**Walking toy robot for ages 3 and up**

**Who and why**
- We are a toy brand and have our products made under contract. We want a friendly humanoid robot that walks, looks around and reacts to a child.
- Shelf price is US$45, so it may cost us US$14 ex factory. Volume is 100,000 a year.

**What it does**
- Walks forwards and back at 0.1 m/s or more on smooth indoor floors, with legs that visibly swing. It steers from the remote.
- Turns its head at least 75° to each side, from one end to the other within 1.5 s. A child will force the head: nothing may break, and it must find straight ahead again by itself.
- Arms and hands are posed by the child and stay where they are put. The hands carry nothing.
- Has glowing eyes, speaks and plays sounds.
- Reacts to a hand in front of its chest, to a tap on the head, and to our 38 kHz infrared remote from any side.

**Size and mass**
- At most 300 mm high, 150 mm wide and 130 mm deep, arms hanging, at any point of its walk.
- At most 600 g.
- Does not topple on a 5° slope.

**Power**
- One built-in 3.7 V rechargeable cell.
- 1.5 hours of play. Full charge within 3 hours from the micro USB cable that we pack.

**Safety**
- EN 71-1: 110 N pressed on the head, 90 N pull on a hand, and 0.34 N m twist on neck, shoulder, wrist and hip. No part may come off.
- The battery can be reached only with a tool, and the screws of its cover stay with the cover.

**Environment**
- Dry rooms, dusty floors.

---

**1. What a child's hands do to it**

At the 600 g limit the robot weighs 5.9 N. With 110 N on the crown, each leg carries (110 + 6) / 2 = 58 N. That is about twenty times the walking load, so the safety tests size the structure and walking sizes only the drives. At 100,000 a year a mould's cost spreads thin, so the plastic pieces are injection moulded.

**2. Feet that roll**

- A biped that lifts its feet must balance 5.9 N at 32 mm from one hip, or 0.19 N m. It needs at least four geared servos, which the US$14 cannot carry.
- One motor in the body with cranked legs is cheap, but cannot steer and puts its mass high.
- I choose two boots that stay on the floor, each with its own motor. Their speeds differ in turn, and the legs swing.

Each thigh is 30 mm long and swings 13° either way, so a boot travels 30 × sin 13° = 6.7 mm each way. A link inside the thigh, 14 mm behind its pins, makes a parallelogram and keeps the body upright. A rocker just above the pelvis makes one leg go back as the other goes forward. The link's upper sleeve runs in an arc slot of the thigh, whose ends are the stops.

With the thighs upright, the hip pin carries 58 N at 16.1 mm from the pelvis. Its 3.5 mm shank sees 58 × 16.1 / 4.2 mm³ = 222 MPa, and the forward leg's pin about half as much again at full stride, where the thigh leans on its stop. That is too much for soft wire, so the pin is hardened bolt steel. A thicker shank would thin the 2.2 mm of ABS above and below it.

**3. A gearbox that fits a boot**

- **Motor:** a 130-size brushed motor, 7,100 rpm at 3.7 V. The neck uses the same one, so there is one motor to buy.
- **Ratio:** (32/8) × (36/10) × (35/10) = 50.4, in module 0.5.
- **Speed:** 7,100 / 50.4 = 141 rpm, which on 25 mm tyres is 0.18 m/s without load and about 0.16 m/s under the walking load. At two steps a second the slower boot lags by 54 mm/s, so the body makes about 0.13 m/s.
- **Torque:** if one boot pushes a tenth of the weight, it needs 0.59 N × 12.5 mm = 7 mN m. The drive is rated at 15 and stalls at 1.3 × 50.4 × 0.85 = 56 mN m.

Acetal and nylon gears run on 2 mm steel pins in an acetal case whose bores are also the axle's bearings. Ball bearings would add cost for a load of a few newtons in play. The same gearbox sits the same way round in both boots, which saves a second set of moulds. Free acetal rollers carry the toe and can slide sideways in a turn.

**4. A head that gives way**

A worm and two spur stages give 16 × (26/9) × (40/10) = 185. The worm holds the head with the motor off, but then a child's 0.34 N m would put 340 / 12 = 28 N on one nylon tooth, or about 40 MPa, near its yield when moist. So the last gear drives the hollow neck shaft through a toothed slip clutch under 8 N of spring. It slips at about 0.07 N m, an estimate. The spring also presses shaft and cam on the case, so with a friction of 0.2 turning the head needs about 8 × 0.2 × (7 + 6) = 21 mN m, and 2 more under the head's weight. The drive is rated at 30.

A cam keyed to the shaft, beyond the clutch, works a small switch at straight ahead. The centre is found again after a slip, without a costlier angle sensor.

The helmet's flange is trapped between the torso halves. Its weight and the 110 N rest on a ring of 145 mm² round the neck, at 0.8 MPa. Moulded stops end the travel at ±90°.

**5. Arms without motors**

Four more drives would break the cost aim, and the brief wants hand posing. Each shoulder peg is 10 mm thick, and a screwed retainer squeezes an O-ring by 17% to hold the pose. The estimated 0.1 N m compares with 17 g × 35 mm, about 6 mN m, for a level arm. The wrist is a smaller copy. A lug on each retainer meets ribs at ±90°; at the shoulder the test twist puts 340 / 8.1 = 42 N on it.

**6. One closed face, and hearing all round**

- **Eyes:** separate lenses in drilled holes would leave 54 gaps and 54 small parts. Instead one orange PC plate carries 54 light pipes, and the black PC visor is moulded over it.
- **Remote:** a receiver in the chest would be deaf from behind. A dark PC stud on the crown leads infrared down to a receiver on the eye board.
- **Gestures and taps:** two emitters and a hooded receiver sit behind three chest windows. Copper foil lies under the crown.

**7. Cell, leads and cover**

A 500 mAh pouch at 0.25 A, the estimated mean current in play, lasts 2 h. At 250 mA it charges in 2 h plus the slow end at constant voltage. It lies in its own bay of the backpack, behind a door with two captive M2.5 screws in brass inserts. A shunt holds the three motors to 1 A in all, or 2 C.

Eight wires climb the neck shaft's 8 mm bore, with slack for half a turn. Two run down each leg close to the hip and knee pins, where they bend least. The arms have none.

**8. Making it**

- **Shells:** ABS, 1.8 mm walls, in halves with 2.2 mm tapping screws driven from the back or the inner side.
- **Pelvis:** moulded ABS, with its pin holes reamed in a jig.
- **Gears:** acetal running against PA6, greased. Rocker, links and retainers are acetal too.
- **Light-carrying pieces:** PC.
- **Axles, hip pins, link rod:** cold headed, since turning costs more at this volume.
- **Tyres:** TPE, stretched on ABS wheels.
- **Clutch spring and foam pads:** coiled from spring wire, and die cut.
- **Bought:** motors, cell, speaker, switches, connectors, O-rings, dowel pins and screws.

**9. Putting it together**

1. Close the two boot gearboxes and press on the wheels.
2. Lay gearbox, rollers and leg link into each outer boot half and close it.
3. Close the thighs round the knee pins. Slide the legs onto the link rod and press the hip pins home.
4. Close each arm round its hand; add ring and retainer.
5. Fit eye board, visor and speaker; close the helmet; add crown stud, cheeks and ears.
6. Load shaft, clutch and cam into the neck's case, close it and set the head on.
7. Screw port board, main board and neck drive into the torso back. Lay in legs, rocker and arms and plug the leads. Fit button, windows and sensor board into the torso front, and close the torso with six screws.
8. Plug in the cell and fit the door.

For service, the door gives the cell; six screws open the torso.

**10. Check against the brief**

| Target | Verdict |
|---|---|
| 300 × 150 × 130 mm | Met: about 264 high, 132 wide, and 101.5 + 13.5 = 115 deep at full stride |
| 600 g | Met by estimate, 450 g; to be weighed |
| 0.1 m/s | Met by calculation, about 0.13 |
| Steering | To be tested: tyres and rollers must scrub sideways |
| 5° slope | To be tested. With the centre of mass at an estimated 125 mm it shifts 11 mm; the wheels stand 24.5 mm behind the boot's middle and the rollers 31 mm ahead. That leaves 13.5 mm at the back for the centre's own offset, still to be worked out |
| Head 75° each way in 1.5 s | Met by calculation: 90° each way, 1.0 s at 180°/s |
| Forced head, recentring | Clutch and cam provide it; slip torque to be tested |
| Poses hold | To be tested for ring friction |
| Eyes, sound, gestures, tap, remote | Housed and wired, but the boards are bare in the model: LEDs, infrared parts and chips must be laid out, then ranges tested |
| 1.5 h play | 2 h by estimate; to be tested |
| 3 h charge by micro USB | 2 h at full current leaves 1 h for the slow end; to be timed |
| EN 71-1 loads | To be tested. The wrist's key is a tight spot, at about 24 MPa on ABS that yields near 40; if it gives, the key must be deeper. The pressure of the hip pins on the ABS pelvis is yet to be calculated |
| Battery cover | Met: its two captive screws need a screwdriver |
| Dry, dusty rooms | No seals; wear to be tested |
| 100,000 a year | Suits moulding and heading throughout |
| US$14 | Not costed; parts, moulds and labour must be priced before release. Served by unpowered arms, one motor type, one gearbox for both boots and moulded bearings |

Trade-offs I accept:
- The soles clear the floor by 2 mm, so carpet is out.
- Play in the leg pivots lets the body nod, by an estimated 2° at most.
- The neck's last gear pair has little overlap between teeth once its play is taken up: at nominal sizes its contact ratio falls to about 1.1.
- There are 58 tapping screws to drive, which costs labour but lets the shells open for repair.

design.py (build123d, millimetres) builds the pieces and their assembly, and ends with product, the parts list, where each made piece names the folder of its shop programs. Its other words: bodies: what moves as one, the first standing still; joins: how the copies of a body hold; joints: a tree, each at 0 in the pose drawn; stops: copies that meet at the end of a range; loops: pins that close a linkage; couples: gears, screws, belts and cables; followers: pushed along until they touch; rolls: how it runs on the floor; cables: drawn only; order: each copy with the way it comes from, and how far; show: about six seconds of the product at work; along: threaded on before the wire is fixed; yearly: how many are made in a year; spec: the ratings, loads, sizes and flows of such a product; drives: what moves each axis; tools: tool points with their payload. Part 1 of 4:

FILE: design.py
"""Interactive toy robot: it shuffles on a geared motor in each boot, turns its head, and has its arms posed by hand."""
import math
from functools import cache

from build123d import *


# ---------------------------------------------------------------- main sizes (it faces -y, its left is +x)
WALL, DRAFT, BOSS_DRAFT, LEAD_IN = 1.8, 1.0, 0.6, 0.3
HIP_Z, THIGH, LEG_X = 100, 30, 32
STRIDE = 13
KNEE_Z = HIP_Z - THIGH * math.cos(math.radians(STRIDE))
STEP = THIGH * math.sin(math.radians(STRIDE))
SHOULDER_Z, ARM_X, ARM_SPLAY, ARM_SWING, RIGHT_ARM_LIFT = 162, 51, 3, 90, 12

# ---------------------------------------------------------------- the skin
# Helmet: half rings of (x, y, z) from the crown round to the chin, listed from the face to the back.
HELMET = [
    [(0, -45, 234), (1.5, -45, 234), (3, -45, 233), (4, -45, 232), (5, -45, 231), (5.5, -45, 229), (5.5, -45, 227), (5, -45, 225), (3.5, -45, 223), (2, -45, 222), (0, -45, 222)],
    [(0, -44.5, 252), (9, -43.5, 251.5), (13, -41.5, 249), (17, -39, 246), (21.5, -38.5, 242), (24, -39.5, 235), (24.5, -42.5, 222), (23, -43.5, 211), (18, -44, 206), (10, -45, 203), (0, -45.5, 202)],
    [(0, -43.5, 259), (11.5, -42, 258.5), (16, -39.5, 255), (20.5, -37, 251), (26.5, -36, 246), (29.5, -37.5, 237), (30, -40.5, 221), (28, -42, 208), (22, -43, 201), (12, -45, 197.5), (0, -46, 196.5)],
    [(0, -41.5, 261.5), (12.5, -40, 261), (18, -37, 257), (23, -34.5, 253), (29, -33.5, 247.5), (32.5, -35.5, 237), (33, -38.5, 221), (31.5, -39.5, 206.5), (24.5, -40, 198), (13, -41.5, 194), (0, -42.5, 193)],
    [(0, -29.5, 262), (12, -29.5, 261.5), (19, -27.5, 257.5), (25, -26.5, 253), (31, -25.5, 247.5), (36, -26.5, 236), (37, -28.5, 221), (35, -29, 206), (28, -29, 196), (14.5, -29, 190.5), (0, -29, 189)],
    [(0, -16, 262.5), (11.5, -16, 262), (20, -16, 258), (27.5, -16, 253), (34, -16, 246.5), (39.5, -16, 235), (40.5, -16, 221), (37.5, -16, 206), (30, -16, 195.5), (15.5, -16, 189), (0, -16, 187.5)],
    [(0, 0, 263), (11, 0, 262.5), (21, 0, 258.5), (29, 0, 253.5), (35.5, 0, 246.5), (41, 0, 235), (42, 0, 221), (38.5, 0, 206), (30.5, 0, 195), (16, 0, 188.5), (0, 0, 187)],
    [(0, 11.5, 262), (11, 11.5, 261.5), (21, 11.5, 257.5), (28.5, 11.5, 252.5), (34.5, 11.5, 246), (40, 11.5, 235.5), (40.5, 11.5, 222), (36.5, 11.5, 209), (28, 11.5, 199.5), (15, 11.5, 192.5), (0, 11.5, 190)],
    [(0, 26.5, 260.5), (10.5, 26.5, 260), (20, 26.5, 256.5), (27, 25.5, 252), (31.5, 24.5, 246), (36, 24.5, 236), (36, 24.5, 224), (31, 24.5, 213), (23.5, 24.5, 205), (12.5, 24.5, 199), (0, 24.5, 197)],
    [(0, 40.5, 258.5), (10, 40, 258), (18.5, 38.5, 255), (24, 36.5, 250.5), (27, 33.5, 245), (30, 33.5, 237), (29.5, 33.5, 226), (25, 33.5, 217), (18.5, 34.5, 210.5), (10, 34.5, 206), (0, 34.5, 204.5)],
    [(0, 48, 255.5), (9, 47, 255.5), (16.5, 45, 252.5), (21, 42, 249), (23, 37.5, 243), (24, 38.5, 237), (23, 39, 228), (19.5, 39.5, 221), (14.5, 39.5, 216), (8, 40, 212.5), (0, 40, 211)],
    [(0, 48, 248.5), (8, 47, 248.5), (14, 45, 247.5), (17.5, 42, 245), (19.5, 40, 241), (20, 41, 236), (19, 41.5, 229), (16, 42, 223.5), (12, 42.5, 219.5), (6.5, 43, 216.5), (0, 43, 215.5)],
    [(0, 44.5, 243), (6.5, 44, 243), (11.5, 43, 242.5), (14.5, 42, 241.5), (16, 42, 239), (16, 43, 235), (15, 43.5, 230), (13, 43.5, 226), (9.5, 44, 223), (5, 44.5, 220.5), (0, 44.5, 220)],
    [(0, 46, 235), (1.5, 46, 235), (2.5, 46, 234.5), (3.5, 46, 234), (4, 46, 233), (4, 46, 232), (4, 46, 230.5), (3.5, 46, 229), (2.5, 46, 228), (1.5, 46, 227.5), (0, 46, 227.5)],
]
HEAD_CENTRE, HEAD_HALF = (0, 0, 225), (42, 47, 38)
COLLAR_D, COLLAR_Z = 29, 183.3
FACE = [(0, 258.8), (8, 258.7), (13, 257.5), (17, 253.5), (20.5, 251), (26, 246.5), (29.3, 238), (29.8, 222), (28, 208), (22, 201), (12, 197.5), (0, 196.5)]  # the visor's pocket, (x, z)
FACE_Z, FACE_HALF, FACE_FLOOR = 228, 30, -30
VISOR_Y, VISOR_Z, VISOR_R, VISOR_SIDE_R, VISOR_WALL = -47.3, 219, 68, 55, 1.6  # its foremost point, and its radii in profile and in plan
BROWS, BROW_Z = [(-40.6, 38, 0), (-44.3, 21, 5)], 236  # the forehead and the V on it: front, radius and lean
LENS_Y, LENS_Z, LENS_D, LENS_PEG = -42.6, 248.5, 12, 4
EYE_X, EYE_Z, DOT_PITCH, DOT_D, DOT_LIMIT = 15.3, 229.2, 2.6, 2, 0.05
EYE = [".#####.", "#######", "####..#", "####..#", ".#####."]  # from the nose outward
STUD_AT, STUD_D, STUD_PEG = (0, -33.5, 261.9), 5.4, 3
CHEEK = [(-30.5, 199), (-35, 206), (-35, 220), (-33, 233), (-28, 242), (-18, 246), (-2, 247.5), (14, 246.5), (27, 244.5), (33, 238), (33, 226), (26, 212), (12, 202.5), (-4, 198.5), (-20, 197)]  # (y, z)
CHEEK_GAP, CHEEK_PROUD, CHEEK_SAG = 0.12, 2, 1.2
EAR_AT, EAR_TURN, EAR_D, EAR_RING_D, EAR_LEDGE, EAR_PEG, EAR_FLUTES = (39.6, 3.5, 227.5), 4, 26, 30, 1.3, 4, 36

# Rows: height, front, back, half width to -x and to +x, and fullness (0 an ellipse, 1 a square; front and back if they differ).
TORSO = [
    (84.6, -2.5, 2.5, 3, 3, 0.3), (85.1, -9, 9, 9, 9, 0.5), (87, -16, 15, 14, 14, 0.6), (90, -21, 20, 16.5, 16.5, 0.6), (93, -24.5, 23.5, 20.5, 20.5, 0.6), (96, -27, 26, 27.5, 27.5, 0.55),
    (101.5, -30, 31, 34, 34, 0.55), (110, -33, 41, 37.8, 37.8, (0.6, 0.5)), (123, -35.8, 57, 40, 40, (0.65, 0.45)), (141, -38.8, 62, 41.3, 41.3, (0.65, 0.45)),
    (158, -41, 62, 41.4, 41.4, (0.65, 0.45)), (168, -41, 61.5, 41, 41, (0.65, 0.45)), (175, -39.3, 60, 40, 40, (0.65, 0.45)), (179.5, -34.5, 57, 37.3, 37.3, (0.65, 0.45)),
    (181.7, -26, 48, 31, 31, (0.6, 0.45)), (182.7, -13, 20, 16, 16, 0.3), (183, -3, 3, 3, 3, 0),
]
PACK = [(35, 185), (43.3, 170), (45.5, 156), (43, 123)]  # the backpack's rear face, (y, z)
PACK_PLATE, PACK_PLATE_TOP = 0.7, 174  # the door and the field above it stand proud
LOWER_BACK = [(27, 122), (26, 106), (19, 88)]
BELT_Z, BELT_WIDTH, SUNK = 121.5, 2, 0.55
PANEL = [(0, 182), (20.2, 182), (16.5, 164), (13.5, 151), (12, 148.3), (9, 147), (0, 146.7)]  # the chest's sunk field, (x, z)
PANEL_END = -33.5  # under the chin it ends in a blunt step at this y
BUTTON_Z, BUTTON_D, BUTTON_SEAT = 159.5, 12, -36.6
WINDOW_Z, WINDOW_D, WINDOW_PITCH, WINDOW_SEAT = 138, 7.4, 10.3, -34.8
CROTCH, CROTCH_WALL = 15.3, 2
HIP_ARCH = [(0, 113.4), (5, 113), (10, 110.8), (14.3, 106.7), (18.5, 98), (25.5, 80)]  # the thigh's way into the torso's front, (y, z)
BACK_ARCH = [(0, 113.4), (7, 113.3), (13.5, 112.9), (18, 110.2), (20.6, 104), (22, 96), (26, 80)]  # and into its back

# Arm, from its shoulder: the spine's (y, z) and lean, half depth, half width inward and outward, fullness inward and outward.
ARM = [
    (0, 16.3, 0, 2, 2, 1.5, 0.2, 0.2), (0, 15.3, 0, 6.8, 6, 3.6, 0.5, 0.15), (0, 11.5, 0, 12.4, 8.2, 7.2, 0.8, 0.15), (0, 5, 0, 16, 8.7, 10.5, 0.88, 0.15), (0.5, -2, 0, 16.6, 8.8, 12.4, 0.88, 0.15),
    (3, -10, 0, 14.8, 8.7, 13, 0.8, 0.2), (7.3, -17, 0, 11.3, 7.8, 12.2, 0.55, 0.25), (10, -25, 0, 9.6, 7.2, 11.6, 0.4, 0.2),
]
FOREARM = [(9.5, -19.5, 0, 8.5, 6, 10.4, 0.4, 0.2), (10, -21, 0, 11.3, 8.3, 13, 0.4, 0.2), (11.3, -27, 6, 11.7, 8.6, 13, 0.35, 0.15), (10.3, -35, 22, 11.2, 8.8, 11.5, 0.25, 0.1), (6, -43, 35, 9.3, 9.1, 9.4, 0, 0), (1.3, -49.5, 36, 8.7, 8.7, 8.7, 0, 0)]
WRIST_AT, WRIST_LEAN = (0, 3.1, -47), 36
CAP_AT, CAP_TILT, CAP_D, CAP_PEG = (8.6, 0.3, 1.5), 18, 22.5, 4
CUFF_D, CUFF_END, FIST_D, FIST_TIP, KNUCKLE_D = 21.6, 9.5, 20, 21, 8
PALM = [(-10.6, 6.5), (-7.6, 9.8), (-5.6, 14), (-4.8, 24)]  # the hollow on the hand's inner side, (x, z)

# Thigh, from its hip; boot, from the floor under its knee. +x is the outer side.
THIGH_ROWS = [
    (-36, -19.8, 20, 17.2, 17.3, 0.93), (-26, -19.5, 20, 17.1, 17.4, 0.93), (-16, -18.3, 19.9, 16, 17, 0.92), (-4, -15, 19.9, 15.7, 14.5, 0.9), (4, -12.3, 19.7, 15.7, 11, 0.88),
    (9, -8.8, 15.5, 15.2, 7, 0.8), (11.3, -4.5, 8, 12, 4.2, 0.6), (11.8, -2, 3, 6, 2, 0.3),
]
THIGH_PLATES = [[(-10, -31), (10, -31), (9.7, -19.5), (0, -19.2), (-10, -19.5)], [(-12, -12.5), (0, -12.8), (8.5, -12.5), (5, 3.5), (0, 3.7), (-12, 3.4)]]  # (x, z)
PLATE = 1.1
KNEE_D, KNEE_ROOT, KNEE_OUT, KNEE_IN, KNEE_PEG_Y = 22, 15.2, 19.3, 21.5, 6
KNEE_GUARD, KNEE_GUARD_Z = (19, 21.6), (-4.5, 6)  # the arcs that fill the knee's gap beside the stump: inner and outer diameter, and heights
SOLE_Z, SHIN_TOP, STUMP_HALF = 2, 63.5, 9.7
STUMP = [(-16, 60), (-16, 75.5), (-6, 79), (6, 79), (15, 76), (17, 73.6), (17, 60)]  # the shin's top, inside the thigh, (y, z)
SOLE_ROWS = [(0, -49.5, 52, 27.2, 27.2, 0.42), (7, -49.5, 52, 27.2, 27.2, 0.42), (12.8, -49.3, 51.8, 27, 27, 0.42), (14.7, -48.3, 50.8, 26.1, 26.1, 0.42), (15.7, -44.5, 47, 22.5, 22.5, 0.42)]
WELT_ROWS = [(8, -47, 49.5, 25.4, 25.4, 0.42), (15.5, -46.6, 49, 25.3, 25.3, 0.42), (22.3, -45.4, 47.6, 24.9, 24.9, 0.42), (24.1, -44.2, 46.2, 24, 24, 0.42), (25.3, -40, 41, 20.5, 20.5, 0.42), (32, -20, 20, 11, 11, 0.42)]
WELT_SHEER = [(-60, 0), (-38, 0), (-18, -3), (22, -3), (33, 3), (60, 4)]  # its top edge dips at the instep and rises at the heel, (y, rise)
DOME_ROWS = [(16, -43.5, 45, 23.6, 23.6, 0.42), (24.5, -42.5, 44, 23, 23, 0.42), (30, -39, 41.5, 21.8, 21.8, 0.42), (34.5, -32, 36.5, 19.6, 19.6, 0.45), (37.2, -22, 27, 15, 15, 0.5), (38, -12, 14, 9, 9, 0.5)]
SHIN_ROWS = [(26, -22.4, 27.5, 17.5, 17.5, 0.93), (42, -22.2, 26, 17.4, 17.4, 0.93), (54, -22.1, 22, 17.3, 17.3, 0.93), (68, -22, 18.5, 17.2, 17.2, 0.93)]
CALF_ROWS = [(29, -6, 35.3, 9, 9, 0.85), (45, -6, 33.6, 9, 9, 0.85), (56, -6, 29.3, 8.7, 8.7, 0.85), (60.5, -6, 26, 8.4, 8.4, 0.85), (62.5, -6, 21.5, 8, 8, 0.85)]  # the ridge up the shin's back
SHIN_PLATE = [(9.7, 30), (9.7, 57.4), (13.5, 57.6), (13.5, 66)]  # (x, z)
ANKLE_Z, ANKLE_D, ANKLE_FACE, ANKLE_CAP_D, SMALL_PEG = 38, 22, 24.5, 11, 2.6

# ---------------------------------------------------------------- the inside
PILOT, PASS_D, WELL_D, POST_D, TUBE_D, SPIGOT, SEAT = 1.75, 2.5, 5, 4.5, 7.4, 1, 2.8  # bosses for 2.2 mm tapping screws
SHORT, LONG = 6.5, 9.5  # screw lengths
PRESS, LIGHT_PRESS, TIGHT, GLUE = 0.06, 0.02, 0.03, 0.06  # interference of the axle gear, of the gears on the motors and of seats in ABS, and the play of glued pegs
RUN = 0.1  # play on the diameter in the legs' pivots and the neck's gears and keys, which are greased
HELMET_SCREWS = [(s * x, z) for x, z in ((17.5, 252.5), (21, 203.5)) for s in (1, -1)]
CROWN_WELL = (0.9, 28.5, 2)  # the upper wells run out as grooves: their shift outward, start in y and shift upward
CHEEK_SCREW, CHEEK_TAB = (25, 4.4, 235), (5.2, 4.7)  # a tab on each cheek is screwed from behind
VISOR_SCREWS = [(17, 243), (-17, 243), (0, 204)]
TORSO_SCREWS = [(s * x, z) for x, z in ((26, 173.5), (26, 118.4)) for s in (1, -1)] + [(0, 91.3)]
ARM_SCREWS = [(3.5, -11), (11, -32)]
THIGH_SCREWS = [(-10.5, -14), (1, -10.5)]
BOOT_SCREWS = [(-43, 8.5), (-17, 57.3), (-10.9, 70), (14, 55), (45, 8.5)]

BOARD, BOARD_CORNER = 1.6, 1.5
EYE_BOARD, EYE_BOARD_Y, EYE_HOLES = (49, 21), -31.6, [(-6.6, 7.2), (6.6, -7.2)]
LIGHT_PIPE = 21.4  # the crown stud's stem leads a remote's light down to the receiver on the eye board
SPEAKER_D, SPEAKER_Y, SPEAKER_Z, SPEAKER_DEPTH, STRAP_SPAN = 28, 37, 227, 5, 38
PAD_AT, PAD = (0, -15, 260.2), (16, 22)  # touch foil under the crown
SENSOR_BOARD, SENSOR_AT, SENSOR_HOLES = (32, 33), (0, -27, 148.5), [(-12, 8), (12, 8)]
KEY_TRAVEL, KEY_HEIGHT, BUTTON_PLAY = 0.3, 5, 0.3  # 6 x 6 mm tactile switch, and the button's free way to it
HOOD = 4.9  # it screens the infrared receiver from the emitters
MAIN_BOARD, MAIN_AT = (65, 31), (0, 25.6, 140.8)
MAIN_HOLES = [(x, z) for x in (-28.8, 28.8) for z in (-11.3, 11.3)]
PORT_BOARD, PORT_AT, PORT_HOLES = (50, 7.6), (0, 33.95, 128.6), [(-21, 0), (21, 0)]  # it carries the slide switch and the charge socket
PORT_WAYS, PORT_HEADER, PORT_SOCKET = 4, 2, 6.35  # 2 mm pin header and socket between it and the main board, and their heights
SOCKET_PITCH, SLIM_PITCH = 2, 1  # JST PH and SH
JST = {"Small": (5.9, 4.5, 6, 8), "Wide": (13.9, 4.5, 6, 8), "Slim": (8, 2.9, 4.25, 6.3)}  # PH-2, PH-6 and SH-6: the socket's length, width and height, and the height with its plug
MAIN_SOCKETS = {
    "right motor": (-20, -11.5, "Small"), "centre": (10, -11.5, "Small"), "left motor": (20, -11.5, "Small"), "neck motor": (-19, 12, "Small"), "speaker": (-10, 12, "Small"), "head": (0, 12, "Slim"), "chest": (16, 12, "Wide"),
}
CELL_SOCKETS = {"cell": (-19.15, 6.3, "Small")}  # on the main board's back, in a window of the cell's bay
CELL_PINS, USB_PINS = 0.55, 0.28  # the pins of that socket and of the charge socket stand so far off the middle of their bodies
EYE_SOCKETS, SENSOR_SOCKETS = {"eyes": (0, 0, "Wide"), "touch": (-12, 0, "Small")}, {"sensors": (0, 1.5, "Wide")}  # on their backs
CELL, CELL_AT = (37, 8, 20), (4.5, 35.5, 145)  # 802035 lithium polymer pouch with its protection board; swollen by a tenth it still lies below the door's rim
BAY, BAY_FLOOR = (47, 20.8), 31.5
DOOR_Y, DOOR_Z, DOOR_WALL = 40.5, (134, 160), 1.6
DOOR_SCREWS, DOOR_THREAD, DOOR_SCREW, DOOR_WAIST = [(s * 27.8, DOOR_Y, 144) for s in (1, -1)], 2.5, 10, (1.9, 6.5)  # captive M2.5 screws: length, and diameter and length of the waist
KEEPER, INSERT, INSERT_SUNK = (4.8, DOOR_WAIST[0] - LIGHT_PRESS, 0.5), (3.5, 4), 4.5  # their retaining washers, and the heat-set inserts that they go into
FOAM_PAD, PAD_CORNER, PAD_GAP = (30, 8, 5), 1.5, 3.6  # behind cell and speaker, squeezed 28%
SWITCH_X, SWITCH, SWITCH_TRAVEL, SWITCH_PINS = -11, (12.7, 6.4, 6.7), 2.2, (4.7, 1.6)  # SS12D10 slide switch, with the pitch and the holes of its pins
KNOB = (3.9, 2.9, 3)
USB_X, USB = 11, (8, 6.8, 2.9)  # upright micro USB B receptacle with through-hole legs, over its flared mouth
SWITCH_AT, USB_AT = ((x, PORT_AT[1] + BOARD + size[1], PORT_AT[2]) for x, size in ((SWITCH_X, SWITCH), (USB_X, USB)))

SHOULDER_PEG, WRIST_PEG, RING_CORD, RING_GAP = 10, 7, 1.5, 1.25  # each with an O-ring, squeezed 17%
SHOULDER_IN, SHOULDER_OUT = 37.8, 41.4  # the faces of its bearing
RETAINER_T, STOP_LUG, PEG_KEY = {SHOULDER_PEG: 2.6, WRIST_PEG: 2.2}, {SHOULDER_PEG: (6, 10.2), WRIST_PEG: (3, 6.4)}, {SHOULDER_PEG: (2.6, 2.2), WRIST_PEG: (1.8, 1.6)}  # lug: width, reach; key: width, height
STOP_RIB, STOP_R = 2.6, 8.1  # the ribs that end the arms' and the head's swing
PIN_D, ROD_D, LINK_Y, LINK_T, EYE_D = 3, 4, 14, 3, 6.2
SLEEVE_D, SLEEVE, SLEEVE_PLAY = 7, 13.4, 0.3  # the link's upper eye runs out through the thigh's arc slot, where the link rod finds it
PELVIS_HALF, PELVIS_D, PELVIS_WINDOW = 15.9, (8, 7), (6.8, 3.9)  # a wedge, that thick at the hip pins and at the link rod
HIP_D, HIP_BOSS, HIP_HEAD_X, HIP_HEAD, HIP_SHANK = 5, 8.4, 38.2, (7, 1.2), (3.5, 12)  # the hip pin's shoulder stops on the pelvis
LINK_ROD, ROD_COLLAR, KNEE_PIN, LINK_PIN = 70, (5.6, 1), 32, 16
CRANK, CRANK_D, CRANK_END = (-7.8, 5.6), 5.4, 7.8  # on the thigh's inner face
LEG_WIRE, WIRE_NOTCH = (-5.5, 9.5), 3  # the boot's lead is laid into a notch in the thigh's seam
ROCKER_Z, ROCKER_Y, ROCKER_T, ROCKER_HUB, FORK_X, LOBE_D = 109.3, -5.7, 3.8, 8.6, 10.2, 3

MODULE, BACKLASH, SHIFT, GEAR_PIN = 0.5, 0.05, 0.3, 2  # backlash a gear
MOTOR_D, MOTOR_FLATS, MOTOR_LENGTH, MOTOR_SHAFT, MOTOR_TAGS = 20, 15, 25, 9.5, (7.3, 23.2)  # 130-size can
MOTOR_PLAY, MOTOR_FLOAT, MOTOR_SLOT = 0.45, 0.3, 10  # at the mouth and the end of its sleeve, and the slot that passes its tags, capacitor and lead
PINION_HUB, PINION_Z = (5.2, 1.9), (1.8, 7.5)  # the plain hub takes the press, and the teeth stand free
BOOT_TRAIN = [(8, 32), (10, 36), (10, 35)]  # 50.4 : 1
WHEEL_D, RIM_D, WHEEL_W, WHEEL_X, RIM_FLANGE, AXLE_Y = 25, 21, 3.5, 12.8, 1, 24.5  # the gear case stays above the sole, and the tyres clear of the heel's wall
HUB_FLOOR, AXLE_COLLAR, AXLE_GEAR_Z = 1, (3.2, 0.5), -3.3  # the wheels are pressed home in blind hubs, and the gear against a collar
ROLLER_D, ROLLER_Y, ROLLER_W, ROLLER_PIN = 10, -31, 10, 30
DIMPLE_AT, DIMPLE_D, DIMPLE_DEEP = 2.8, 2.2, 0.5  # it sinks the stub of a roller's gate below the face that runs on the boot
SPLIT_X, CASE_WALL, MOUNT_HALF = 7, 1.2, 12.4  # the gear case parts at the motor's face
CASE_MOUNTS, CASE_SCREWS = [(-21.5, 12.5), (21.5, 27.6)], [(-19.8, 22.5), (12.5, 29.3)]

NECK_TRAIN, NECK_MODULE, WORM_D, WORM_LENGTH = [(1, 16), (9, 26), (10, 40)], 0.6, 5, 7.5  # 185 : 1, with a coarser last stage
NECK_FLOOR, NECK_SPLIT, NECK_LID, NECK_HALF, NECK_BACK = 157, 166.7, 178.4, 21, 35.2  # the neck's gear case
FRONT_SCREW, FRONT_LUG = (12, -12), 0.8  # it keeps that case shut against the clutch's spring, in a lug so much wider than its boss
NECK_SCREWS, NECK_EAR_X, NECK_EAR_Y, NECK_EAR_Z = [(-16.3, 5.6), (15.8, 31), FRONT_SCREW], 25.5, 32, 162.5
SHAFT_D, SHAFT_CORE, SHAFT_KEYS, SHAFT_BORE, SHAFT_FOOT, SHAFT_Z = 12, 10.5, (3.2, 2.2), 8, 10.2, (156.5, 188)  # the bore passes the leads' plugs
SHAFT_PLAY = (0.2, 0.15)  # in the neck gear and in the lid; the journals' draft leaves 0.12 of each
JOURNAL_D, FLANGE_D, FLANGE_Z, LUG = 17, 21.5, (178.9, 180.8), (6, 14)  # the helmet's neck and its stop lug
THRUST_R, THRUST_Z = 11, 183  # the ring under its collar that rests on the torso
ROOF_Z = 179.6  # the torso's roof is thick down to here, between the upper screws
NECK_GEAR_Z, CLUTCH_Z, CLUTCH_D, CLUTCH_TEETH, TOOTH_RISE, TOOTH_FLANK = 172.4, 169.4, 15.6, 12, 0.6, 30
SPRING_D, SPRING_WIRE, SPRING_FREE = 14.6, 0.9, 16  # 8 N as fitted
CAM_Z, CAM_R, CAM_RAMP = (158.6, 161.2), (7.2, 8), 8  # half of its rim is raised, so its switch tells left from right and trips with the face ahead
DETECTOR, DETECTOR_Y, DETECTOR_PEGS, PLUNGER_D, PLUNGER_TRAVEL = (6, 4, 5), -10, (3.6, 1), 1.6, (-0.5, 0.8)  # that switch, in a nose of the gear case


def onward(start, stage, heading, module=MODULE):
    """The centre of the next gear."""
    far = module * sum(stage) / 2
    return (start[0] + far * math.cos(math.radians(heading)), start[1] + far * math.sin(math.radians(heading)))


AXLE = (AXLE_Y, WHEEL_D / 2)
SECOND = onward(AXLE, BOOT_TRAIN[2], 167)
FIRST = onward(SECOND, BOOT_TRAIN[1], 175)
BOOT_MOTOR = onward(FIRST, BOOT_TRAIN[0], 180)
IDLER = onward((0, 0), NECK_TRAIN[2], 34, NECK_MODULE)
WORM_WHEEL = onward(IDLER, NECK_TRAIN[1], 83)
WORM_AT = (WORM_WHEEL[0], WORM_WHEEL[1] + (MODULE * NECK_TRAIN[0][1] + WORM_D) / 2)
NECK_MOTOR_X = WORM_AT[0] - 6

# ---------------------------------------------------------------- ways of building
X, Y, Z = Vector(1, 0, 0), Vector(0, 1, 0), Vector(0, 0, 1)


def slope(degrees):
    return math.tan(math.radians(degrees))


def oval(left, right, front, back, full, count=32):
    """Points (x, y) round a section; full(x, y) is its fullness in that quarter."""
    points = []
    for k in range(count):
        c, s = math.cos(a := (k + 2.5) * 2 * math.pi / count), math.sin(a)
        r = math.sqrt(2 / (1 + math.sqrt(1 - full(c, s) * (2 * c * s) ** 2)))
        points.append((r * c * (right if c > 0 else left), r * s * (back if s > 0 else front)))
    return points


def level_rings(rows, less=0.0):
    """Rings from level rows; less makes them that much smaller and lower."""
    rings = []
    for z, front, back, left, right, full in rows:
        ahead, behind = full if isinstance(full, tuple) else (full, full)
        rings.append([Vector(x, y, z - less) for x, y in oval(left - less, right - less, -front - less, back - less, lambda c, s: behind if s > 0 else ahead)])
    return rings


def spine_rings(rows):
    rings = []
    for y0, z0, lean, depth, inward, outward, full_in, full_out in reversed(rows):
        across = Y.rotate(Axis.X, -lean)
        rings.append([Vector(x, y0, z0) + across * y for x, y in oval(inward, outward, depth, depth, lambda c, s: full_out if c > 0 else full_in)])
    return rings


def even(rings, pitch):
    """Rings at even steps, on curves that pass through the given ones and never overshoot them."""
    flat = [[v for p in ring for v in p] for ring in rings]
    steps = [math.dist(a, b) / math.sqrt(len(a) / 3) for a, b in zip(flat, flat[1:])]
    rates = [[(v - u) / h for u, v in zip(a, b)] for a, b, h in zip(flat, flat[1:], steps)]
    slopes = [rates[0], *([2 * p * q / (p + q) if p * q > 0 else 0 for p, q in zip(a, b)] for a, b in zip(rates, rates[1:])), rates[-1]]
    out, count = [], math.ceil(sum(steps) / pitch)
    for i in range(count + 1):
        s, k = i * sum(steps) / count, 0
        while k < len(steps) - 1 and s > steps[k]:
            s, k = s - steps[k], k + 1
        t, h = s / steps[k], steps[k]
        r = [(1 + 2 * t) * (1 - t) ** 2 * a + t * (1 - t) ** 2 * h * p + t * t * (3 - 2 * t) * b + t * t * (t - 1) * h * q for a, b, p, q in zip(flat[k], flat[k + 1], slopes[k], slopes[k + 1])]
        out.append([Vector(*r[j:j + 3]) for j in range(0, len(r), 3)])
    return out


def hull(rings, wall=0.0, pitch=4.0, seam=0):
    """A smooth solid through closed rings of points; with a wall, the room inside it."""
    rings = even([ring[seam:] + ring[:seam] for ring in rings], pitch)
    if wall:
        last, n = len(rings) - 1, len(rings[0])
        normal = lambda i, j: (rings[i][(j + 1) % n] - rings[i][j - 1]).cross(rings[min(i + 1, last)][j] - rings[max(i - 1, 0)][j]).normalized()
        inner = [[p - normal(i, j) * wall for j, p in enumerate(ring)] for i, ring in enumerate(rings)]
        for i in (0, last):  # the ends stay flat
            a, b, c = rings[i][0], rings[i][n // 3], rings[i][2 * n // 3]
            way, middle = (b - a).cross(c - a).normalized(), sum(inner[i], Vector()) / n
            inner[i] = [p - way * (p - middle).dot(way) for p in inner[i]]
        rings = inner
    return Solid.make_loft([Wire([Edge.make_spline(ring, periodic=True, parameters=list(range(len(ring) + 1)))]) for ring in rings])


def block(x0, x1, y0, y1, z0, z1):
    return Solid.make_box(abs(x1 - x0), abs(y1 - y0), abs(z1 - z0), Plane(origin=(min(x0, x1), min(y0, y1), min(z0, z1))))


def post(at, way, d, length, draft=0.0):
    """A round post or pin from a point; with draft it grows along its way."""
    place, far = Plane(origin=at, x_dir=Plane((0, 0, 0), z_dir=way).x_dir.rotate(Axis((0, 0, 0), way), 37), z_dir=way), d / 2 + length * slope(draft)
    return Solid.make_cone(d / 2, far, length, place) if draft else Solid.make_cylinder(d / 2, length, place)


def turned(at, way, points):
    """A solid of revolution: (radius, height) along way."""
    return Solid.revolve(profile(points), 360, Axis.Z).rotate(Axis.Z, 37).moved(Location(Plane(origin=at, z_dir=way)))


def both_sides(half):
    """A whole outline from its +x half."""
    return [*half, *((-p[0], *p[1:]) for p in reversed(half) if p[0])]


def prism(points, way, length, draft=0.0):
    """A polygon drawn out along way; with draft it shrinks."""
    face = Face(Wire.make_polygon(points))
    if not draft:
        return Solid.extrude(face, way * length)
    points, moved, turn = [Vector(p) for p in points], [], 1 if face.normal_at().dot(way) > 0 else -1
    for a, b, c in zip(points[-1:] + points, points, points[1:] + points[:1]):
        m, n = (way.cross((q - p).normalized()) * turn for p, q in ((a, b), (b, c)))
        moved.append(b + way * length + (m + n) * (length * slope(draft) / (1 + m.dot(n))))
    walls = [Face(Wire.make_polygon([points[k - 1], points[k], moved[k], moved[k - 1]])) for k in range(len(points))]
    return Solid(Shell([face, *walls, Face(Wire.make_polygon(moved))])).fix()


def gable(z, half, lean=DRAFT):
    """All above a roof with its ridge along y at height z (lean < 0: below a keel)."""
    drop, far = half * slope(lean), z + math.copysign(60, lean)
    return prism([(-half, -80, z - drop), (0, -80, z), (half, -80, z - drop), (half, -80, far), (-half, -80, far)], Y, 160)


def beyond(way, start=0.0):
    """All that lies on one side of a parting plane."""
    return Plane((0, 0, 0), z_dir=way) * block(-350, 350, -350, 350, start, start + 300)


def hole(at, way, d, depth, draft=0.0):
    """A hole with a lead-in at its mouth."""
    return turned(at, way, [(0, -0.5), (d / 2 + LEAD_IN, -0.5), (d / 2 + LEAD_IN, 0), (d / 2, LEAD_IN), (d / 2 - depth * slope(draft), depth), (0, depth)])


def bore(at, way, d, depth):
    """A deep seat or bearing: d at its far end, and wider by its draft at the mouth."""
    return hole(at, way, d + 2 * depth * slope(BOSS_DRAFT), depth, BOSS_DRAFT)


def peg(at, way, d, length):
    """A peg with a lead-in at its tip."""
    return turned(at, way, [(0, 0), (d / 2, 0), (d / 2, length - LEAD_IN), (d / 2 - LEAD_IN, length), (0, length)])


def pocket(centre, wide, high, way, depth, draft=DRAFT):
    """A rectangular block from centre along +y or -y, narrowing by draft."""
    x, y, z = centre
    return prism([(x + a * wide / 2, y, z + b * high / 2) for a, b in ((-1, -1), (1, -1), (1, 1), (-1, 1))], way, depth, draft)


# Two halves are screwed together at a point, the screw going along way: down a well in a tube, into a post that is spigoted in the tube.
def screw_tube(at, way):
    return post(at, -way, TUBE_D, 60, BOSS_DRAFT)


def screw_well(at, way):
    socket, r = POST_D / 2 + 0.12, WELL_D / 2
    return turned(at, -way, [(0, -0.5), (socket + LEAD_IN, -0.5), (socket + LEAD_IN, 0), (socket, LEAD_IN), (socket, SPIGOT), (PASS_D / 2, SPIGOT), (PASS_D / 2, SEAT), (r, SEAT), (r + 60 * slope(BOSS_DRAFT), SEAT + 60), (0, SEAT + 60)])


def screw_post(at, way, sunk=SPIGOT):
    return post(Vector(at) - way * sunk, way, POST_D, 50, BOSS_DRAFT)


def screw_pilot(at, way, depth, sunk=SPIGOT):
    return hole(Vector(at) - way * sunk, way, PILOT + 0.1, depth, BOSS_DRAFT)


def within(body, features):
    """Bosses and ribs, ending in the middle of a shell's wall."""
    return [solid for feature in features for solid in (feature & body).solids()]


def profile(points):
    """A sketch of (radius, height), to revolve about z."""
    return Face(Wire.make_polygon([(r, 0, h) for r, h in points]))


def toothed(teeth, shift, module):
    """The sketch of an involute gear, with a tooth on +x; pinions have their tips cut back."""
    pitch = module * teeth / 2
    base, root, tip = pitch * math.cos(math.radians(20)), pitch - module * (1.25 - shift), pitch + module * (shift + (0.85 if shift > 0 else 1))
    involute = lambda r: math.tan(a := math.acos(min(base / r, 1))) - a
    half = lambda r: (module * (math.pi / 2 + 2 * shift * slope(20)) - BACKLASH) / (2 * pitch) + involute(pitch) - involute(r)
    low, edges = max(base, root), []
    for k in range(teeth):
        spot = lambda r, side, k=k: Vector(r, 0).rotate(Axis.Z, math.degrees(2 * math.pi * k / teeth + side * half(r)))
        for side in (-1, 1):
            edges.append(Edge.make_three_point_arc(spot(low, side), spot((low + tip) / 2, side), spot(tip, side)))
            if low > root:
                edges.append(Edge.make_line(spot(root, side), spot(low, side)))
        edges += [Edge.make_line(spot(tip, -1), spot(tip, 1)), Edge.make_line(spot(root, 1), spot(root, -1, k + 1))]
    return Face(Wire(edges))


def meshed(turn, stage, here, there):
    """The angle of the gear at there, whose mate at here stands at turn; stage is their teeth."""
    line = math.degrees(math.atan2(there[1] - here[1], there[0] - here[0]))
    return line + 180 + 180 / stage[1] - (turn - line) * stage[0] / stage[1]


# ---------------------------------------------------------------- outer bodies; with a wall, the rooms inside them
WRIST = Plane(origin=WRIST_AT, x_dir=X, z_dir=(-Z).rotate(Axis.X, -WRIST_LEAN))  # z runs toward the fist
CAP = Plane(origin=CAP_AT, x_dir=Y, z_dir=X.rotate(Axis.Y, -CAP_TILT))
SHOULDER = {s: Pos(s * SHOULDER_OUT, 0, SHOULDER_Z) * Rot(0, -s * ARM_SPLAY, 0) for s in (1, -1)}  # x runs along its axis
EAR = Plane(origin=EAR_AT, x_dir=Z, z_dir=X.rotate(Axis.Z, EAR_TURN))


@cache
def helmet_hull(wall=0.0, sag=0.0, seam=9):
    """With sag, the hull is about twice that much deeper at the jaw."""
    halves, shifts = (wall, wall, wall - sag), (0, 0, -sag)
    shrunk = lambda p: Vector(*(c + (v - c) * (1 - less / h) + shift for v, c, h, less, shift in zip(p, HEAD_CENTRE, HEAD_HALF, halves, shifts)))
    return hull([[shrunk(p) for p in both_sides(ring)] for ring in HELMET], 0, 3.5, seam)


def face_prism(inset, back, draft=BOSS_DRAFT):
    """The visor's outline from a depth forward, widening by its draft."""
    def ring(y):
        share = 1 - (inset + 0.25 + (y - FACE_FLOOR) * slope(draft)) / FACE_HALF
        points = both_sides([(x * share, y, FACE_Z + (z - FACE_Z) * share) for x, z in FACE])
        return Wire([Edge.make_spline(points[7:] + points[:7], periodic=True)])
    return Solid.make_loft([ring(back), ring(-56)], ruled=True)


@cache
def helmet_body(wall=0.0):
    r = COLLAR_D / 2 - wall
    with BuildPart() as body:
        add(helmet_hull(wall))
        add(turned((0, 0, COLLAR_Z + wall), Z, [(0, 0), (5, 0), (r, 0.45), (r, 12), (0, 12)]))
        add(face_prism(-0.7 * wall, FACE_FLOOR + wall), mode=Mode.SUBTRACT)
    return body.part


def visor_dome(wall):
    r, axis_y = VISOR_R - wall, VISOR_Y + VISOR_SIDE_R
    low, tip, high = ((0, VISOR_Y + VISOR_R - r * math.cos(a), VISOR_Z + r * math.sin(a)) for a in (-0.4, 0, 0.8))
    outline = Wire([Edge.make_three_point_arc(low, tip, high), *Wire.make_polygon([high, (0, axis_y, high[2]), (0, axis_y, low[2]), low], close=False).edges()])
    upright = Axis((0, axis_y, 0), Z)
    return Solid.revolve(Face(outline).rotate(upright, -70), 140, upright)


@cache
def visor_body(wall=0.0):
    with BuildPart() as body:
        add(visor_dome(wall))
        add([post((0, front + r, BROW_Z - k), Z, 2 * (r - wall), 28, -lean) for k, (front, r, lean) in enumerate(BROWS)])
        add(face_prism(0.15 + wall, FACE_FLOOR + bool(wall), -BOSS_DRAFT), mode=Mode.INTERSECT)
    return body.part


def cheek_prism():
    ring = lambda x, share: Wire([Edge.make_spline([(x, y * share, HEAD_CENTRE[2] + (z - HEAD_CENTRE[2]) * share) for y, z in CHEEK], periodic=True)])
    return Solid.make_loft([ring(18, 1.02), ring(50, 0.98)], ruled=True)


def behind_pack(wall):
    """All that lies behind the backpack and the small of the back."""
    side = lambda y, z, dy, dz: Vector(-60, y - wall * dy, z + wall * dz)
    top, crest, peak, foot = (side(*p, *way) for p, way in zip(PACK, ((0.8, -0.6), (1, -0.3), (1, 0), (1, 1))))
    waist, small, seat = (side(*p, *way) for p, way in zip(LOWER_BACK, ((1, 1), (1, 0.2), (0.9, 0.5))))
    lines = lambda *points: Wire.make_polygon(points, close=False).edges()
    outline = Wire([Edge.make_three_point_arc(top, crest, peak), *lines(peak, foot, waist), Edge.make_three_point_arc(waist, small, seat), *lines(seat, (-60, 80, 80), (-60, 80, 195), (-60, 35, 195), top)])
    return Solid.extrude(Face(outline), X * 120)


@cache
def torso_hull(wall=0.0):
    rings = level_rings(TORSO)
    rings[-4:-1] = [[p - Z * (max(p.Y, 0) * slope(DRAFT)) for p in ring] for ring in rings[-4:-1]]  # the shoulders fall toward the back
    return hull(rings, wall, 2.8)


def door_box(more):
    low, high = DOOR_Z
    return pocket((0, DOOR_Y - more, (low + high) / 2), 90, high - low + 2 * more, Y, 12, -2)


def bay_box(more):
    return pocket((0, BAY_FLOOR - more, CELL_AT[2]), BAY[0] + 2 * more, BAY[1] + 2 * more, Y, 14, -DRAFT)


@cache
def pack_body(wall=0.0):
    low, high = DOOR_Z[0], PACK_PLATE_TOP
    with BuildPart() as body:
        add(torso_hull(wall))
        if wall:
            add(behind_pack(wall), mode=Mode.SUBTRACT)
        else:
            add([behind_pack(-PACK_PLATE), behind_pack(0) - block(-70, 70, 0, 90, low + 0.1, high)], mode=Mode.SUBTRACT)
    return body.part


@cache
def torso_body(wall=0.0):
    with BuildPart() as body:
        add(pack_body(wall))
        add(door_box(0.85 * wall), mode=Mode.SUBTRACT)
        add(bay_box(0.8 * wall), mode=Mode.SUBTRACT)
    return body.part


def hip_arch(side, way):
    """The thigh's way into one half of the torso."""
    arch = BACK_ARCH if way.Y > 0 else HIP_ARCH
    outline = [(-2, arch[0][1] + 0.16), *arch[1:], (-2, arch[-1][1])]
    return prism([(side * (CROTCH + y * slope(BOSS_DRAFT)), way.Y * y, z) for y, z in outline], X * side, 60)


@cache
def arm_body(wall=0.0):
    with BuildPart() as body:
        if wall:
            add(hull(spine_rings(ARM[:-1] + FOREARM[2:]), wall, 2.5, 5))
        else:
            add(hull(spine_rings(ARM), 0, 2))
            add(hull(spine_rings(FOREARM), 0, 1.5, 7))
        add(WRIST * gable(-wall, 20).intersect(block(-20, 20, -20, 20, -5, 10)).solid(), mode=Mode.SUBTRACT)
        add(CAP * post((0, 0, -wall), Z, 2 * CAP_D, 12), mode=Mode.SUBTRACT)
    return body.part


@cache
def thigh_hull(wall=0.0, seam=0):
    return hull(level_rings(THIGH_ROWS), wall, 2.5, seam)


@cache
def thigh_body(wall=0.0):
    knee, r, root = Vector(0, 0, -THIGH), KNEE_D / 2 - wall, 12 if wall else KNEE_ROOT
    with BuildPart() as body:
        add(thigh_hull(wall))
        add(gable(THIGH_ROWS[-1][0] - wall - 0.05, 30, 2 * DRAFT), mode=Mode.SUBTRACT)
        if not wall:
            add(within(thigh_hull(-PLATE, 3), [prism([(x, -5, z) for x, z in plate], -Y, 25) for plate in THIGH_PLATES]))
            add(gable(-THIGH, 30, -DRAFT), mode=Mode.SUBTRACT)
        add(turned(knee, X, [(0, root), (r + 0.1, root), (r, KNEE_OUT - wall), (0, KNEE_OUT - wall)]))
        add(turned(knee, -X, [(0, root), (r + 0.1, root), (r, 18 - wall / 3), (r - 2.6, KNEE_IN - 1.3 * wall), (0, KNEE_IN - 1.3 * wall)]))
    return body.part


def sheer(p):
    (a, u), (b, v) = next(pair for pair in zip(WELT_SHEER, WELT_SHEER[1:]) if p.Y <= pair[1][0])
    return p + Z * (u + (v - u) * (p.Y - a) / (b - a))


def stump(way, wall=0.0):
    """The shin's top; its room is open above and below."""
    return prism([(0, y - math.copysign(wall, y), z + (4 if z > 70 else -4) * bool(wall)) for y, z in STUMP], way, STUMP_HALF - wall, DRAFT)


@cache
def boot_body(wall=0.0):
    welt, r = level_rings(WELT_ROWS, wall), ANKLE_D / 2 - wall
    welt[2:5] = [[sheer(p) for p in ring] for ring in welt[2:5]]
    with BuildPart() as body:
        add(hull(level_rings(SOLE_ROWS, wall), 0, 1.2))
        add(hull(welt, 0, 1.3, 3))
        add(hull(level_rings(DOME_ROWS, wall), 0, 3, 8))
        add(hull(level_rings(SHIN_ROWS, wall), 0, 4, 11))
        add(hull(level_rings(CALF_ROWS, wall), 0, 2.5, 21))
        if not wall:
            add(within(hull(level_rings(SHIN_ROWS, -PLATE), 0, 7, 5), [prism([(x, -12, z) for x, z in both_sides(SHIN_PLATE)], -Y, 20)]))
        add([gable(SOLE_Z + wall, 40, -DRAFT), gable(SHIN_TOP - wall, 40)], mode=Mode.SUBTRACT)
        add([turned((0, 0, ANKLE_Z), X * s, [(0, 12), (r + 0.4, 12), (r, 19 - wall / 3), (r - 3.6 + wall / 3, ANKLE_FACE - 1.3 * wall), (0, ANKLE_FACE - 1.3 * wall)]) for s in (1, -1)])
        add([stump(X, wall), stump(-X, wall)])
    return body.part


# ---------------------------------------------------------------- head
EAR_WINDOW = [(0, 17.6), (13, 15.5), (21, 6), (21, -6), (13, -15.5), (0, -17.6), (-9, -13.5), (-14.5, -5), (-14.5, 5), (-9, 13.5)]  # (y, z) about the ear's height
DOTS = [(s * (EYE_X + (i - 3) * DOT_PITCH), EYE_Z + (2 - j) * DOT_PITCH) for s in (1, -1) for j, row in enumerate(EYE) for i, dot in enumerate(row) if dot == "#"]
PAD_PLANE = Plane(origin=PAD_AT, x_dir=X, z_dir=Z.rotate(Axis.X, DRAFT))
CHEEK_SCREWS = [(s * CHEEK_SCREW[0], *CHEEK_SCREW[1:]) for s in (1, -1)]
STRAP_Y = SPEAKER_Y - SPEAKER_DEPTH - PAD_GAP
SOUND_HOLES = [(0, 0)] + [(r * math.cos(2 * math.pi * k / n), r * math.sin(2 * math.pi * k / n)) for r, n in ((5, 6), (10, 12)) for k in range(n)]


def ear_window(side):
    return prism([(side * 33, y, EAR_AT[2] + z) for y, z in EAR_WINDOW], X * side, 40)


def keyed(start, way, length, more=0.0, draft=0.0):
    """The neck shaft's section from a height, along z: a wide key toward -y and a narrow one toward +y, so that all goes on one way round."""
    at = Z * start
    keys = [prism([at + Vector(a * (wide / 2 + more), s * b, 0) for a, b in ((-1, 2), (1, 2), (1, 8), (-1, 8))], way, length, draft) for s, wide in zip((-1, 1), SHAFT_KEYS)]
    return post(at, way, SHAFT_CORE + 2 * more, length, -draft) + [key & post(at, way, SHAFT_D + 2 * more, length, -draft) for key in keys]


def helmet_openings():
    """The windows for the cheeks' cups, and the seat of the neck shaft."""
    return [ear_window(1), ear_window(-1), keyed(FLANGE_Z[0] - 1, Z, 10, RUN / 2)]


def helmet_half(way):
    """One half of the helmet's wall, with the neck that turns in the torso."""
    low, high = FLANGE_Z
    neck = [(0, low - 0.2), (FLANGE_D / 2, low + 0.2), (FLANGE_D / 2, high - 0.1), (JOURNAL_D / 2, high), (JOURNAL_D / 2, THRUST_Z), (THRUST_R, THRUST_Z + 0.05), (THRUST_R, COLLAR_Z + 1), (0, COLLAR_Z + 1)]
    with BuildPart() as half:
        add(helmet_body())
        add(turned((0, 0, 0), Z, neck))
        add(beyond(-way), mode=Mode.SUBTRACT)
        add(helmet_body(WALL), mode=Mode.SUBTRACT)
        add(helmet_openings(), mode=Mode.SUBTRACT)
    return half.part


def stud_hole():
    return post(Vector(STUD_AT) - Z * 3.6, Z, STUD_PEG, 30)


@cache
def make_helmet_front():
    back = FACE_FLOOR + WALL
    eye_posts = [(x, EYE_BOARD_Y, EYE_Z + z) for x, z in EYE_HOLES]
    posts, brow = [screw_post((x, 0, z), -Y) for x, z in HELMET_SCREWS], block(-17, 17, -48, back - 0.1, 254, 266) + PAD_PLANE * block(-9, 9, -20, 14, 0, 3)
    with BuildPart() as helmet:
        add(helmet_half(-Y))
        add(within(helmet_body(WALL / 2), [brow + posts[:2], *posts[2:]]))
        add(pocket((0, 1 - FLANGE_D / 2, sum(FLANGE_Z) / 2), LUG[0], 1.4, -Y, LUG[1] + 2 - FLANGE_D / 2) & post(Z * FLANGE_Z[0], Z, 2 * LUG[1], 2))  # stop lug, its tip round to clear the roof's recess
        add([turned(at, Y, [(0, 0), (POST_D / 2, 0), (POST_D / 2 + 0.1, back - at[1]), (POST_D / 2, 7.5), (0, 7.5)]) for at in eye_posts])
        add([screw_pilot((x, 0, z), -Y, 16) for x, z in HELMET_SCREWS], mode=Mode.SUBTRACT)
        add([hole(at, Y, PILOT, 6.3) for at in eye_posts], mode=Mode.SUBTRACT)
        add([post((x, back + 1, z), -Y, PASS_D, 4) for x, z in VISOR_SCREWS], mode=Mode.SUBTRACT)
        add(pocket((-4, back + 0.5, EYE_Z), 24, 6.4, -Y, 3, 0), mode=Mode.SUBTRACT)  # for the eye board's sockets
        add(stud_hole(), mode=Mode.SUBTRACT)
    return helmet.part

@cache
def make_helmet_back():
    r, centre = SPEAKER_D / 2 + 0.15, (0, SPEAKER_Y, SPEAKER_Z)
    seat = turned(centre, Y, [(r + 0.3, -2.5), (r, -2.2), (r, 0), (r - 1, 0), (r - 1.2, 12), (r + 1.4, 12), (r + 1.2, -2.5)])
    strap_posts = [(s * STRAP_SPAN / 2, STRAP_Y, SPEAKER_Z) for s in (1, -1)]
    cheek_tubes = [screw_tube((x, y + SPIGOT, z), -Y) + pocket((x + math.copysign(6, x), y + 2, z), 7, 1.2, Y, 50, -BOSS_DRAFT) for x, y, z in CHEEK_SCREWS]
    with BuildPart() as helmet:
        add(helmet_half(Y))
        add(within(helmet_body(WALL / 2), [seat, *cheek_tubes, *(screw_tube((x, 0, z), -Y) for x, z in HELMET_SCREWS), *(screw_post(at, Y, 0) for at in strap_posts)]))
        add([screw_well(at, -Y) for at in [*((x, 0, z) for x, z in HELMET_SCREWS), *CHEEK_SCREWS]], mode=Mode.SUBTRACT)
        add([post((x + math.copysign(CROWN_WELL[0], x), CROWN_WELL[1], z + CROWN_WELL[2]), Y, WELL_D + 0.2, 20, DRAFT) for x, z in HELMET_SCREWS[:2]], mode=Mode.SUBTRACT)
        add([screw_pilot(at, Y, 7.6, 0) for at in strap_posts], mode=Mode.SUBTRACT)
        add([post((x, SPEAKER_Y, SPEAKER_Z + z), Y, 1.8, 15) for x, z in SOUND_HOLES], mode=Mode.SUBTRACT)
    return helmet.part


def eye_dots(more=0.0):
    return [post((x, VISOR_Y, z), Y, DOT_D - 0.1 + more, 11, BOSS_DRAFT) for x, z in DOTS]


def pipe_notch():
    """The light pipe's way through the visor's top wall."""
    return pocket((0, FACE_FLOOR + 1, FACE[0][1] - 1), STUD_PEG + 0.8, 5, -Y, FACE_FLOOR + 1.4 - STUD_AT[1] + STUD_PEG / 2)


@cache
def visor_skin():
    with BuildPart() as visor:
        add(visor_body())
        add(visor_body(VISOR_WALL), mode=Mode.SUBTRACT)
        add(within(visor_body(VISOR_WALL / 2), [post((0, LENS_Y + 2.4, LENS_Z), -Y, LENS_D + 3, 6, DRAFT)]))
        add(turned((0, LENS_Y, LENS_Z), Y, [(0, 0), (LENS_D / 2 + 0.3, 0), (LENS_D / 2 + 1.3, 1.8), (0, 1.8)]))
        add(post((0, LENS_Y, LENS_Z), -Y, LENS_D + 0.3, 3, 10), mode=Mode.SUBTRACT)
        add(within(visor_body(VISOR_WALL / 2), [screw_post((x, FACE_FLOOR, z), -Y, 0) for x, z in VISOR_SCREWS]))
        add([screw_pilot((x, FACE_FLOOR, z), -Y, 7.6 if x else 13.5, 0) for x, z in VISOR_SCREWS], mode=Mode.SUBTRACT)
        add(hole((0, LENS_Y, LENS_Z), Y, LENS_PEG, 5), mode=Mode.SUBTRACT)
        add(pipe_notch(), mode=Mode.SUBTRACT)
    return visor.part


@cache
def make_visor():
    """It is moulded over the diffuser, so that the face is one unbroken skin; its holes are the light pipes at their largest."""
    with BuildPart() as visor:
        add(visor_skin())
        add(eye_dots(DOT_LIMIT), mode=Mode.SUBTRACT)
    return visor.part


@cache
def make_eye_diffuser():
    """A curved plate whose 54 tapered light pipes end flush in the visor's face."""
    with BuildPart() as diffuser:
        add(pocket((0, -52, EYE_Z), 2 * EYE_X + 8 * DOT_PITCH, 6 * DOT_PITCH, Y, 20, 0))
        add(visor_dome(VISOR_WALL), mode=Mode.INTERSECT)
        add(eye_dots())
        add(visor_dome(0), mode=Mode.INTERSECT)
        add(visor_dome(VISOR_WALL + 1.3), mode=Mode.SUBTRACT)
    return diffuser.part


def ear_seat(more):
    r = EAR_RING_D / 2 + 0.1 + more
    return EAR * turned((0, 0, -more), Z, [(0, 0), (r - 0.1, 0), (r + 0.55, 8), (0, 8)])


def cheek_pilot():
    return hole(Vector(CHEEK_SCREW) + Y * SPIGOT, -Y, PILOT, CHEEK_TAB[0] + 0.5)


@cache
def make_left_cheek():
    (x, y, z), (deep, high), root = CHEEK_SCREW, CHEEK_TAB, EAR_AT[0] - 0.6
    tab = prism([(root, y + SPIGOT + 0.1 - a * deep, z + b * high / 2) for a, b in ((0, -1), (1, -1), (1, 1), (0, 1))], -X, root - x + 3, BOSS_DRAFT)
    with BuildPart() as cheek:
        add(helmet_hull(-CHEEK_PROUD, CHEEK_SAG, 12))
        add(cheek_prism(), mode=Mode.INTERSECT)
        add(helmet_hull(-CHEEK_GAP, 0, 14), mode=Mode.SUBTRACT)
        add(within(helmet_hull(-CHEEK_PROUD / 2, 0, 13), [ear_seat(1.3)]))  # this cup locates it in the helmet's window
        add(tab)
        add([ear_seat(0), EAR * hole((0, 0, 0), -Z, EAR_PEG, 3), cheek_pilot()], mode=Mode.SUBTRACT)
    return cheek.part


def mirrored(part):
    with BuildPart() as other:
        add(mirror(part, Plane.YZ, mode=Mode.PRIVATE))
    return other.part


@cache
def make_right_cheek():
    return mirrored(make_left_cheek())


# ---------------------------------------------------------------- torso
ROCKER_MEET = (0, ROCKER_Y - ROCKER_HUB - 0.2, ROCKER_Z)
PAD_SEAT = Vector(CELL_AT) + Y * (CELL[1] / 2 + PAD_GAP)


def pelvis_outline(more=0.0):
    """A wedge about the hip pins and the link rod, at x = 0."""
    (hip, rod), end = (d / 2 + more for d in PELVIS_D), Y * LINK_Y
    up = Z.rotate(Axis.X, -math.degrees(math.asin((hip - rod) / LINK_Y)))
    down, arc = Vector(0, up.Y, -up.Z), Edge.make_three_point_arc
    return Face(Wire([arc(up * hip, -Y * hip, down * hip), Edge.make_line(down * hip, end + down * rod), arc(end + down * rod, end + Y * rod, end + up * rod), Edge.make_line(end + up * rod, up * hip)]))


def pelvis_seat():
    """The seats in the crotch's walls; the torso's screws draw them tight on the pelvis, whose draft makes it a little larger there."""
    return Solid.extrude(Pos(-CROTCH - 2, 0, HIP_Z) * pelvis_outline(), X * (2 * CROTCH + 4))


def torso_bores():
    """The bearings of the shoulders and the neck."""
    return [*(SHOULDER[s] * post((s * 2, 0, 0), X * -s, SHOULDER_PEG + 0.3, SHOULDER_OUT - SHOULDER_IN + 3) for s in (1, -1)), post((0, 0, FLANGE_Z[0]), Z, JOURNAL_D + 0.3, 8)]


def roof(way):
    """The thick roof that bears the head, tied by two webs to the upper screws' posts."""
    x, z = TORSO_SCREWS[0]
    half = [(0, ROOF_Z + 6), (x + 0.6, ROOF_Z + 6), (x + 0.6, z + 1.5), (x - 0.6, z + 1.5), (x - 0.6, ROOF_Z)]
    return prism([(a, 0, b) for a, b in both_sides(half)[1:]], way, 46, -BOSS_DRAFT) - post(Z * z, Z, 2 * LUG[1] + 0.6, 15)


def torso_half(way, crotch_top):
    """One half of the torso's wall, with the bearings of neck, shoulders and pelvis."""
    crotch = [prism([(s * x, 0, z) for x, z in ((CROTCH - CROTCH_WALL + 0.2, 80), (CROTCH + 0.6, 80), (CROTCH + 0.6, crotch_top), (CROTCH - CROTCH_WALL + 0.2, crotch_top))], way, 40, -BOSS_DRAFT) for s in (1, -1)]
    deep = SHOULDER_OUT - SHOULDER_IN
    collars = [SHOULDER[s] * pocket((s * (3 - deep), 0, 0), 6, SHOULDER_PEG + 4, way, 45, -BOSS_DRAFT) for s in (1, -1)]
    if way.Y > 0:  # the arms' stops
        reach, start = deep + RING_GAP + RETAINER_T[SHOULDER_PEG], STOP_LUG[SHOULDER_PEG][0] / 2
        collars = [collar + [SHOULDER[s] * pocket((s * (5 - reach), start, k * STOP_R), 10, STOP_RIB, Y, 39, -BOSS_DRAFT) for k in (1, -1)] for s, collar in zip((1, -1), collars)]
    pads = [SHOULDER[s] * post((-s * 1.2, 0, 0), X * s, SHOULDER_PEG + 4, 1.15) for s in (1, -1)]
    with BuildPart() as half:
        add(torso_body())
        add([SHOULDER[s] * post((-s * 0.15, 0, 0), X * s, SHOULDER_PEG + 6, 2, 30) for s in (1, -1)], mode=Mode.SUBTRACT)
        add(pads)
        add(beyond(-way), mode=Mode.SUBTRACT)
        add(torso_body(WALL), mode=Mode.SUBTRACT)
        add(within(torso_body(WALL / 2), [*crotch, *collars, roof(way)]))
        add([hip_arch(1, way), hip_arch(-1, way)], mode=Mode.SUBTRACT)
        add(pelvis_seat(), mode=Mode.SUBTRACT)
        add(torso_bores(), mode=Mode.SUBTRACT)
    return half.part


def rocker_ribs(at, way):
    """A rib across the rocker's post, and one above it that bears the cranks' load."""
    return pocket(at, TUBE_D + 4, 1.2, way, 45, -BOSS_DRAFT) + pocket(Vector(at) + Z * 4.5, 1.2, 9, way, 45, -BOSS_DRAFT)


def belt_groove():
    low, high = BELT_Z - BELT_WIDTH / 2, BELT_Z + BELT_WIDTH / 2
    return prism([(-50, 1, low + 0.3), (-50, -45, low - 0.2), (-50, -45, high + 0.2), (-50, 1, high - 0.3)], X, 100)


@cache
def make_torso_front():
    x0, y0, z0 = SENSOR_AT
    board_posts = [(x0 + x, y0 - BOARD, z0 + z) for x, z in SENSOR_HOLES]
    meets = [(x, 0, z) for x, z in TORSO_SCREWS] + [ROCKER_MEET]
    inside = [
        *(screw_post(at, -Y) for at in meets), *(screw_post(at, -Y, 0) for at in board_posts),
        rocker_ribs(ROCKER_MEET, -Y),  # they keep the rocker on its journal
        post((0, BUTTON_SEAT, BUTTON_Z), -Y, BUTTON_D + 3, 8, DRAFT), *(post((k * WINDOW_PITCH, WINDOW_SEAT, WINDOW_Z), -Y, WINDOW_D + 3.4, 8, DRAFT) for k in (-1, 0, 1)),
    ]
    with BuildPart() as torso:
        add(torso_half(-Y, HIP_Z + 0.4))
        for sunk in (belt_groove(), prism([(x, -20, z) for x, z in both_sides(PANEL)], -Y, 30, -DRAFT) - beyond(Y, PANEL_END)):
            add(sunk - torso_hull(SUNK), mode=Mode.SUBTRACT)
        add(within(torso_body(WALL / 2), inside))
        add([screw_pilot(at, -Y, 16) for at in meets], mode=Mode.SUBTRACT)
        add([screw_pilot(at, -Y, 8.5, 0) for at in board_posts], mode=Mode.SUBTRACT)
        r = BUTTON_D / 2
        add(turned((0, BUTTON_SEAT, BUTTON_Z), -Y, [(0, -1), (r, -1), (r + 0.06, 3), (r + 2, 5.2), (0, 5.2)]), mode=Mode.SUBTRACT)
        r = WINDOW_D / 2
        add([turned((k * WINDOW_PITCH, WINDOW_SEAT, WINDOW_Z), -Y, [(0, -1), (r, -1), (r, 2.6), (r + 1, 4.8), (0, 4.8)]) for k in (-1, 0, 1)], mode=Mode.SUBTRACT)
    return torso.part


def panel_part(at, size, through):
    """A collar on the backpack's wall that steadies the switch or the charge socket, and the room in it."""
    x, y, z = at
    return pocket((x, y - 1.8, z), size[0] + 2.8, 2 * (DOOR_Z[0] - z) - 1.2, Y, 8, -DRAFT), pocket((x, y - 2, z), size[0] + 0.3, size[2] + 0.3, Y, 2.1 + through, 0)
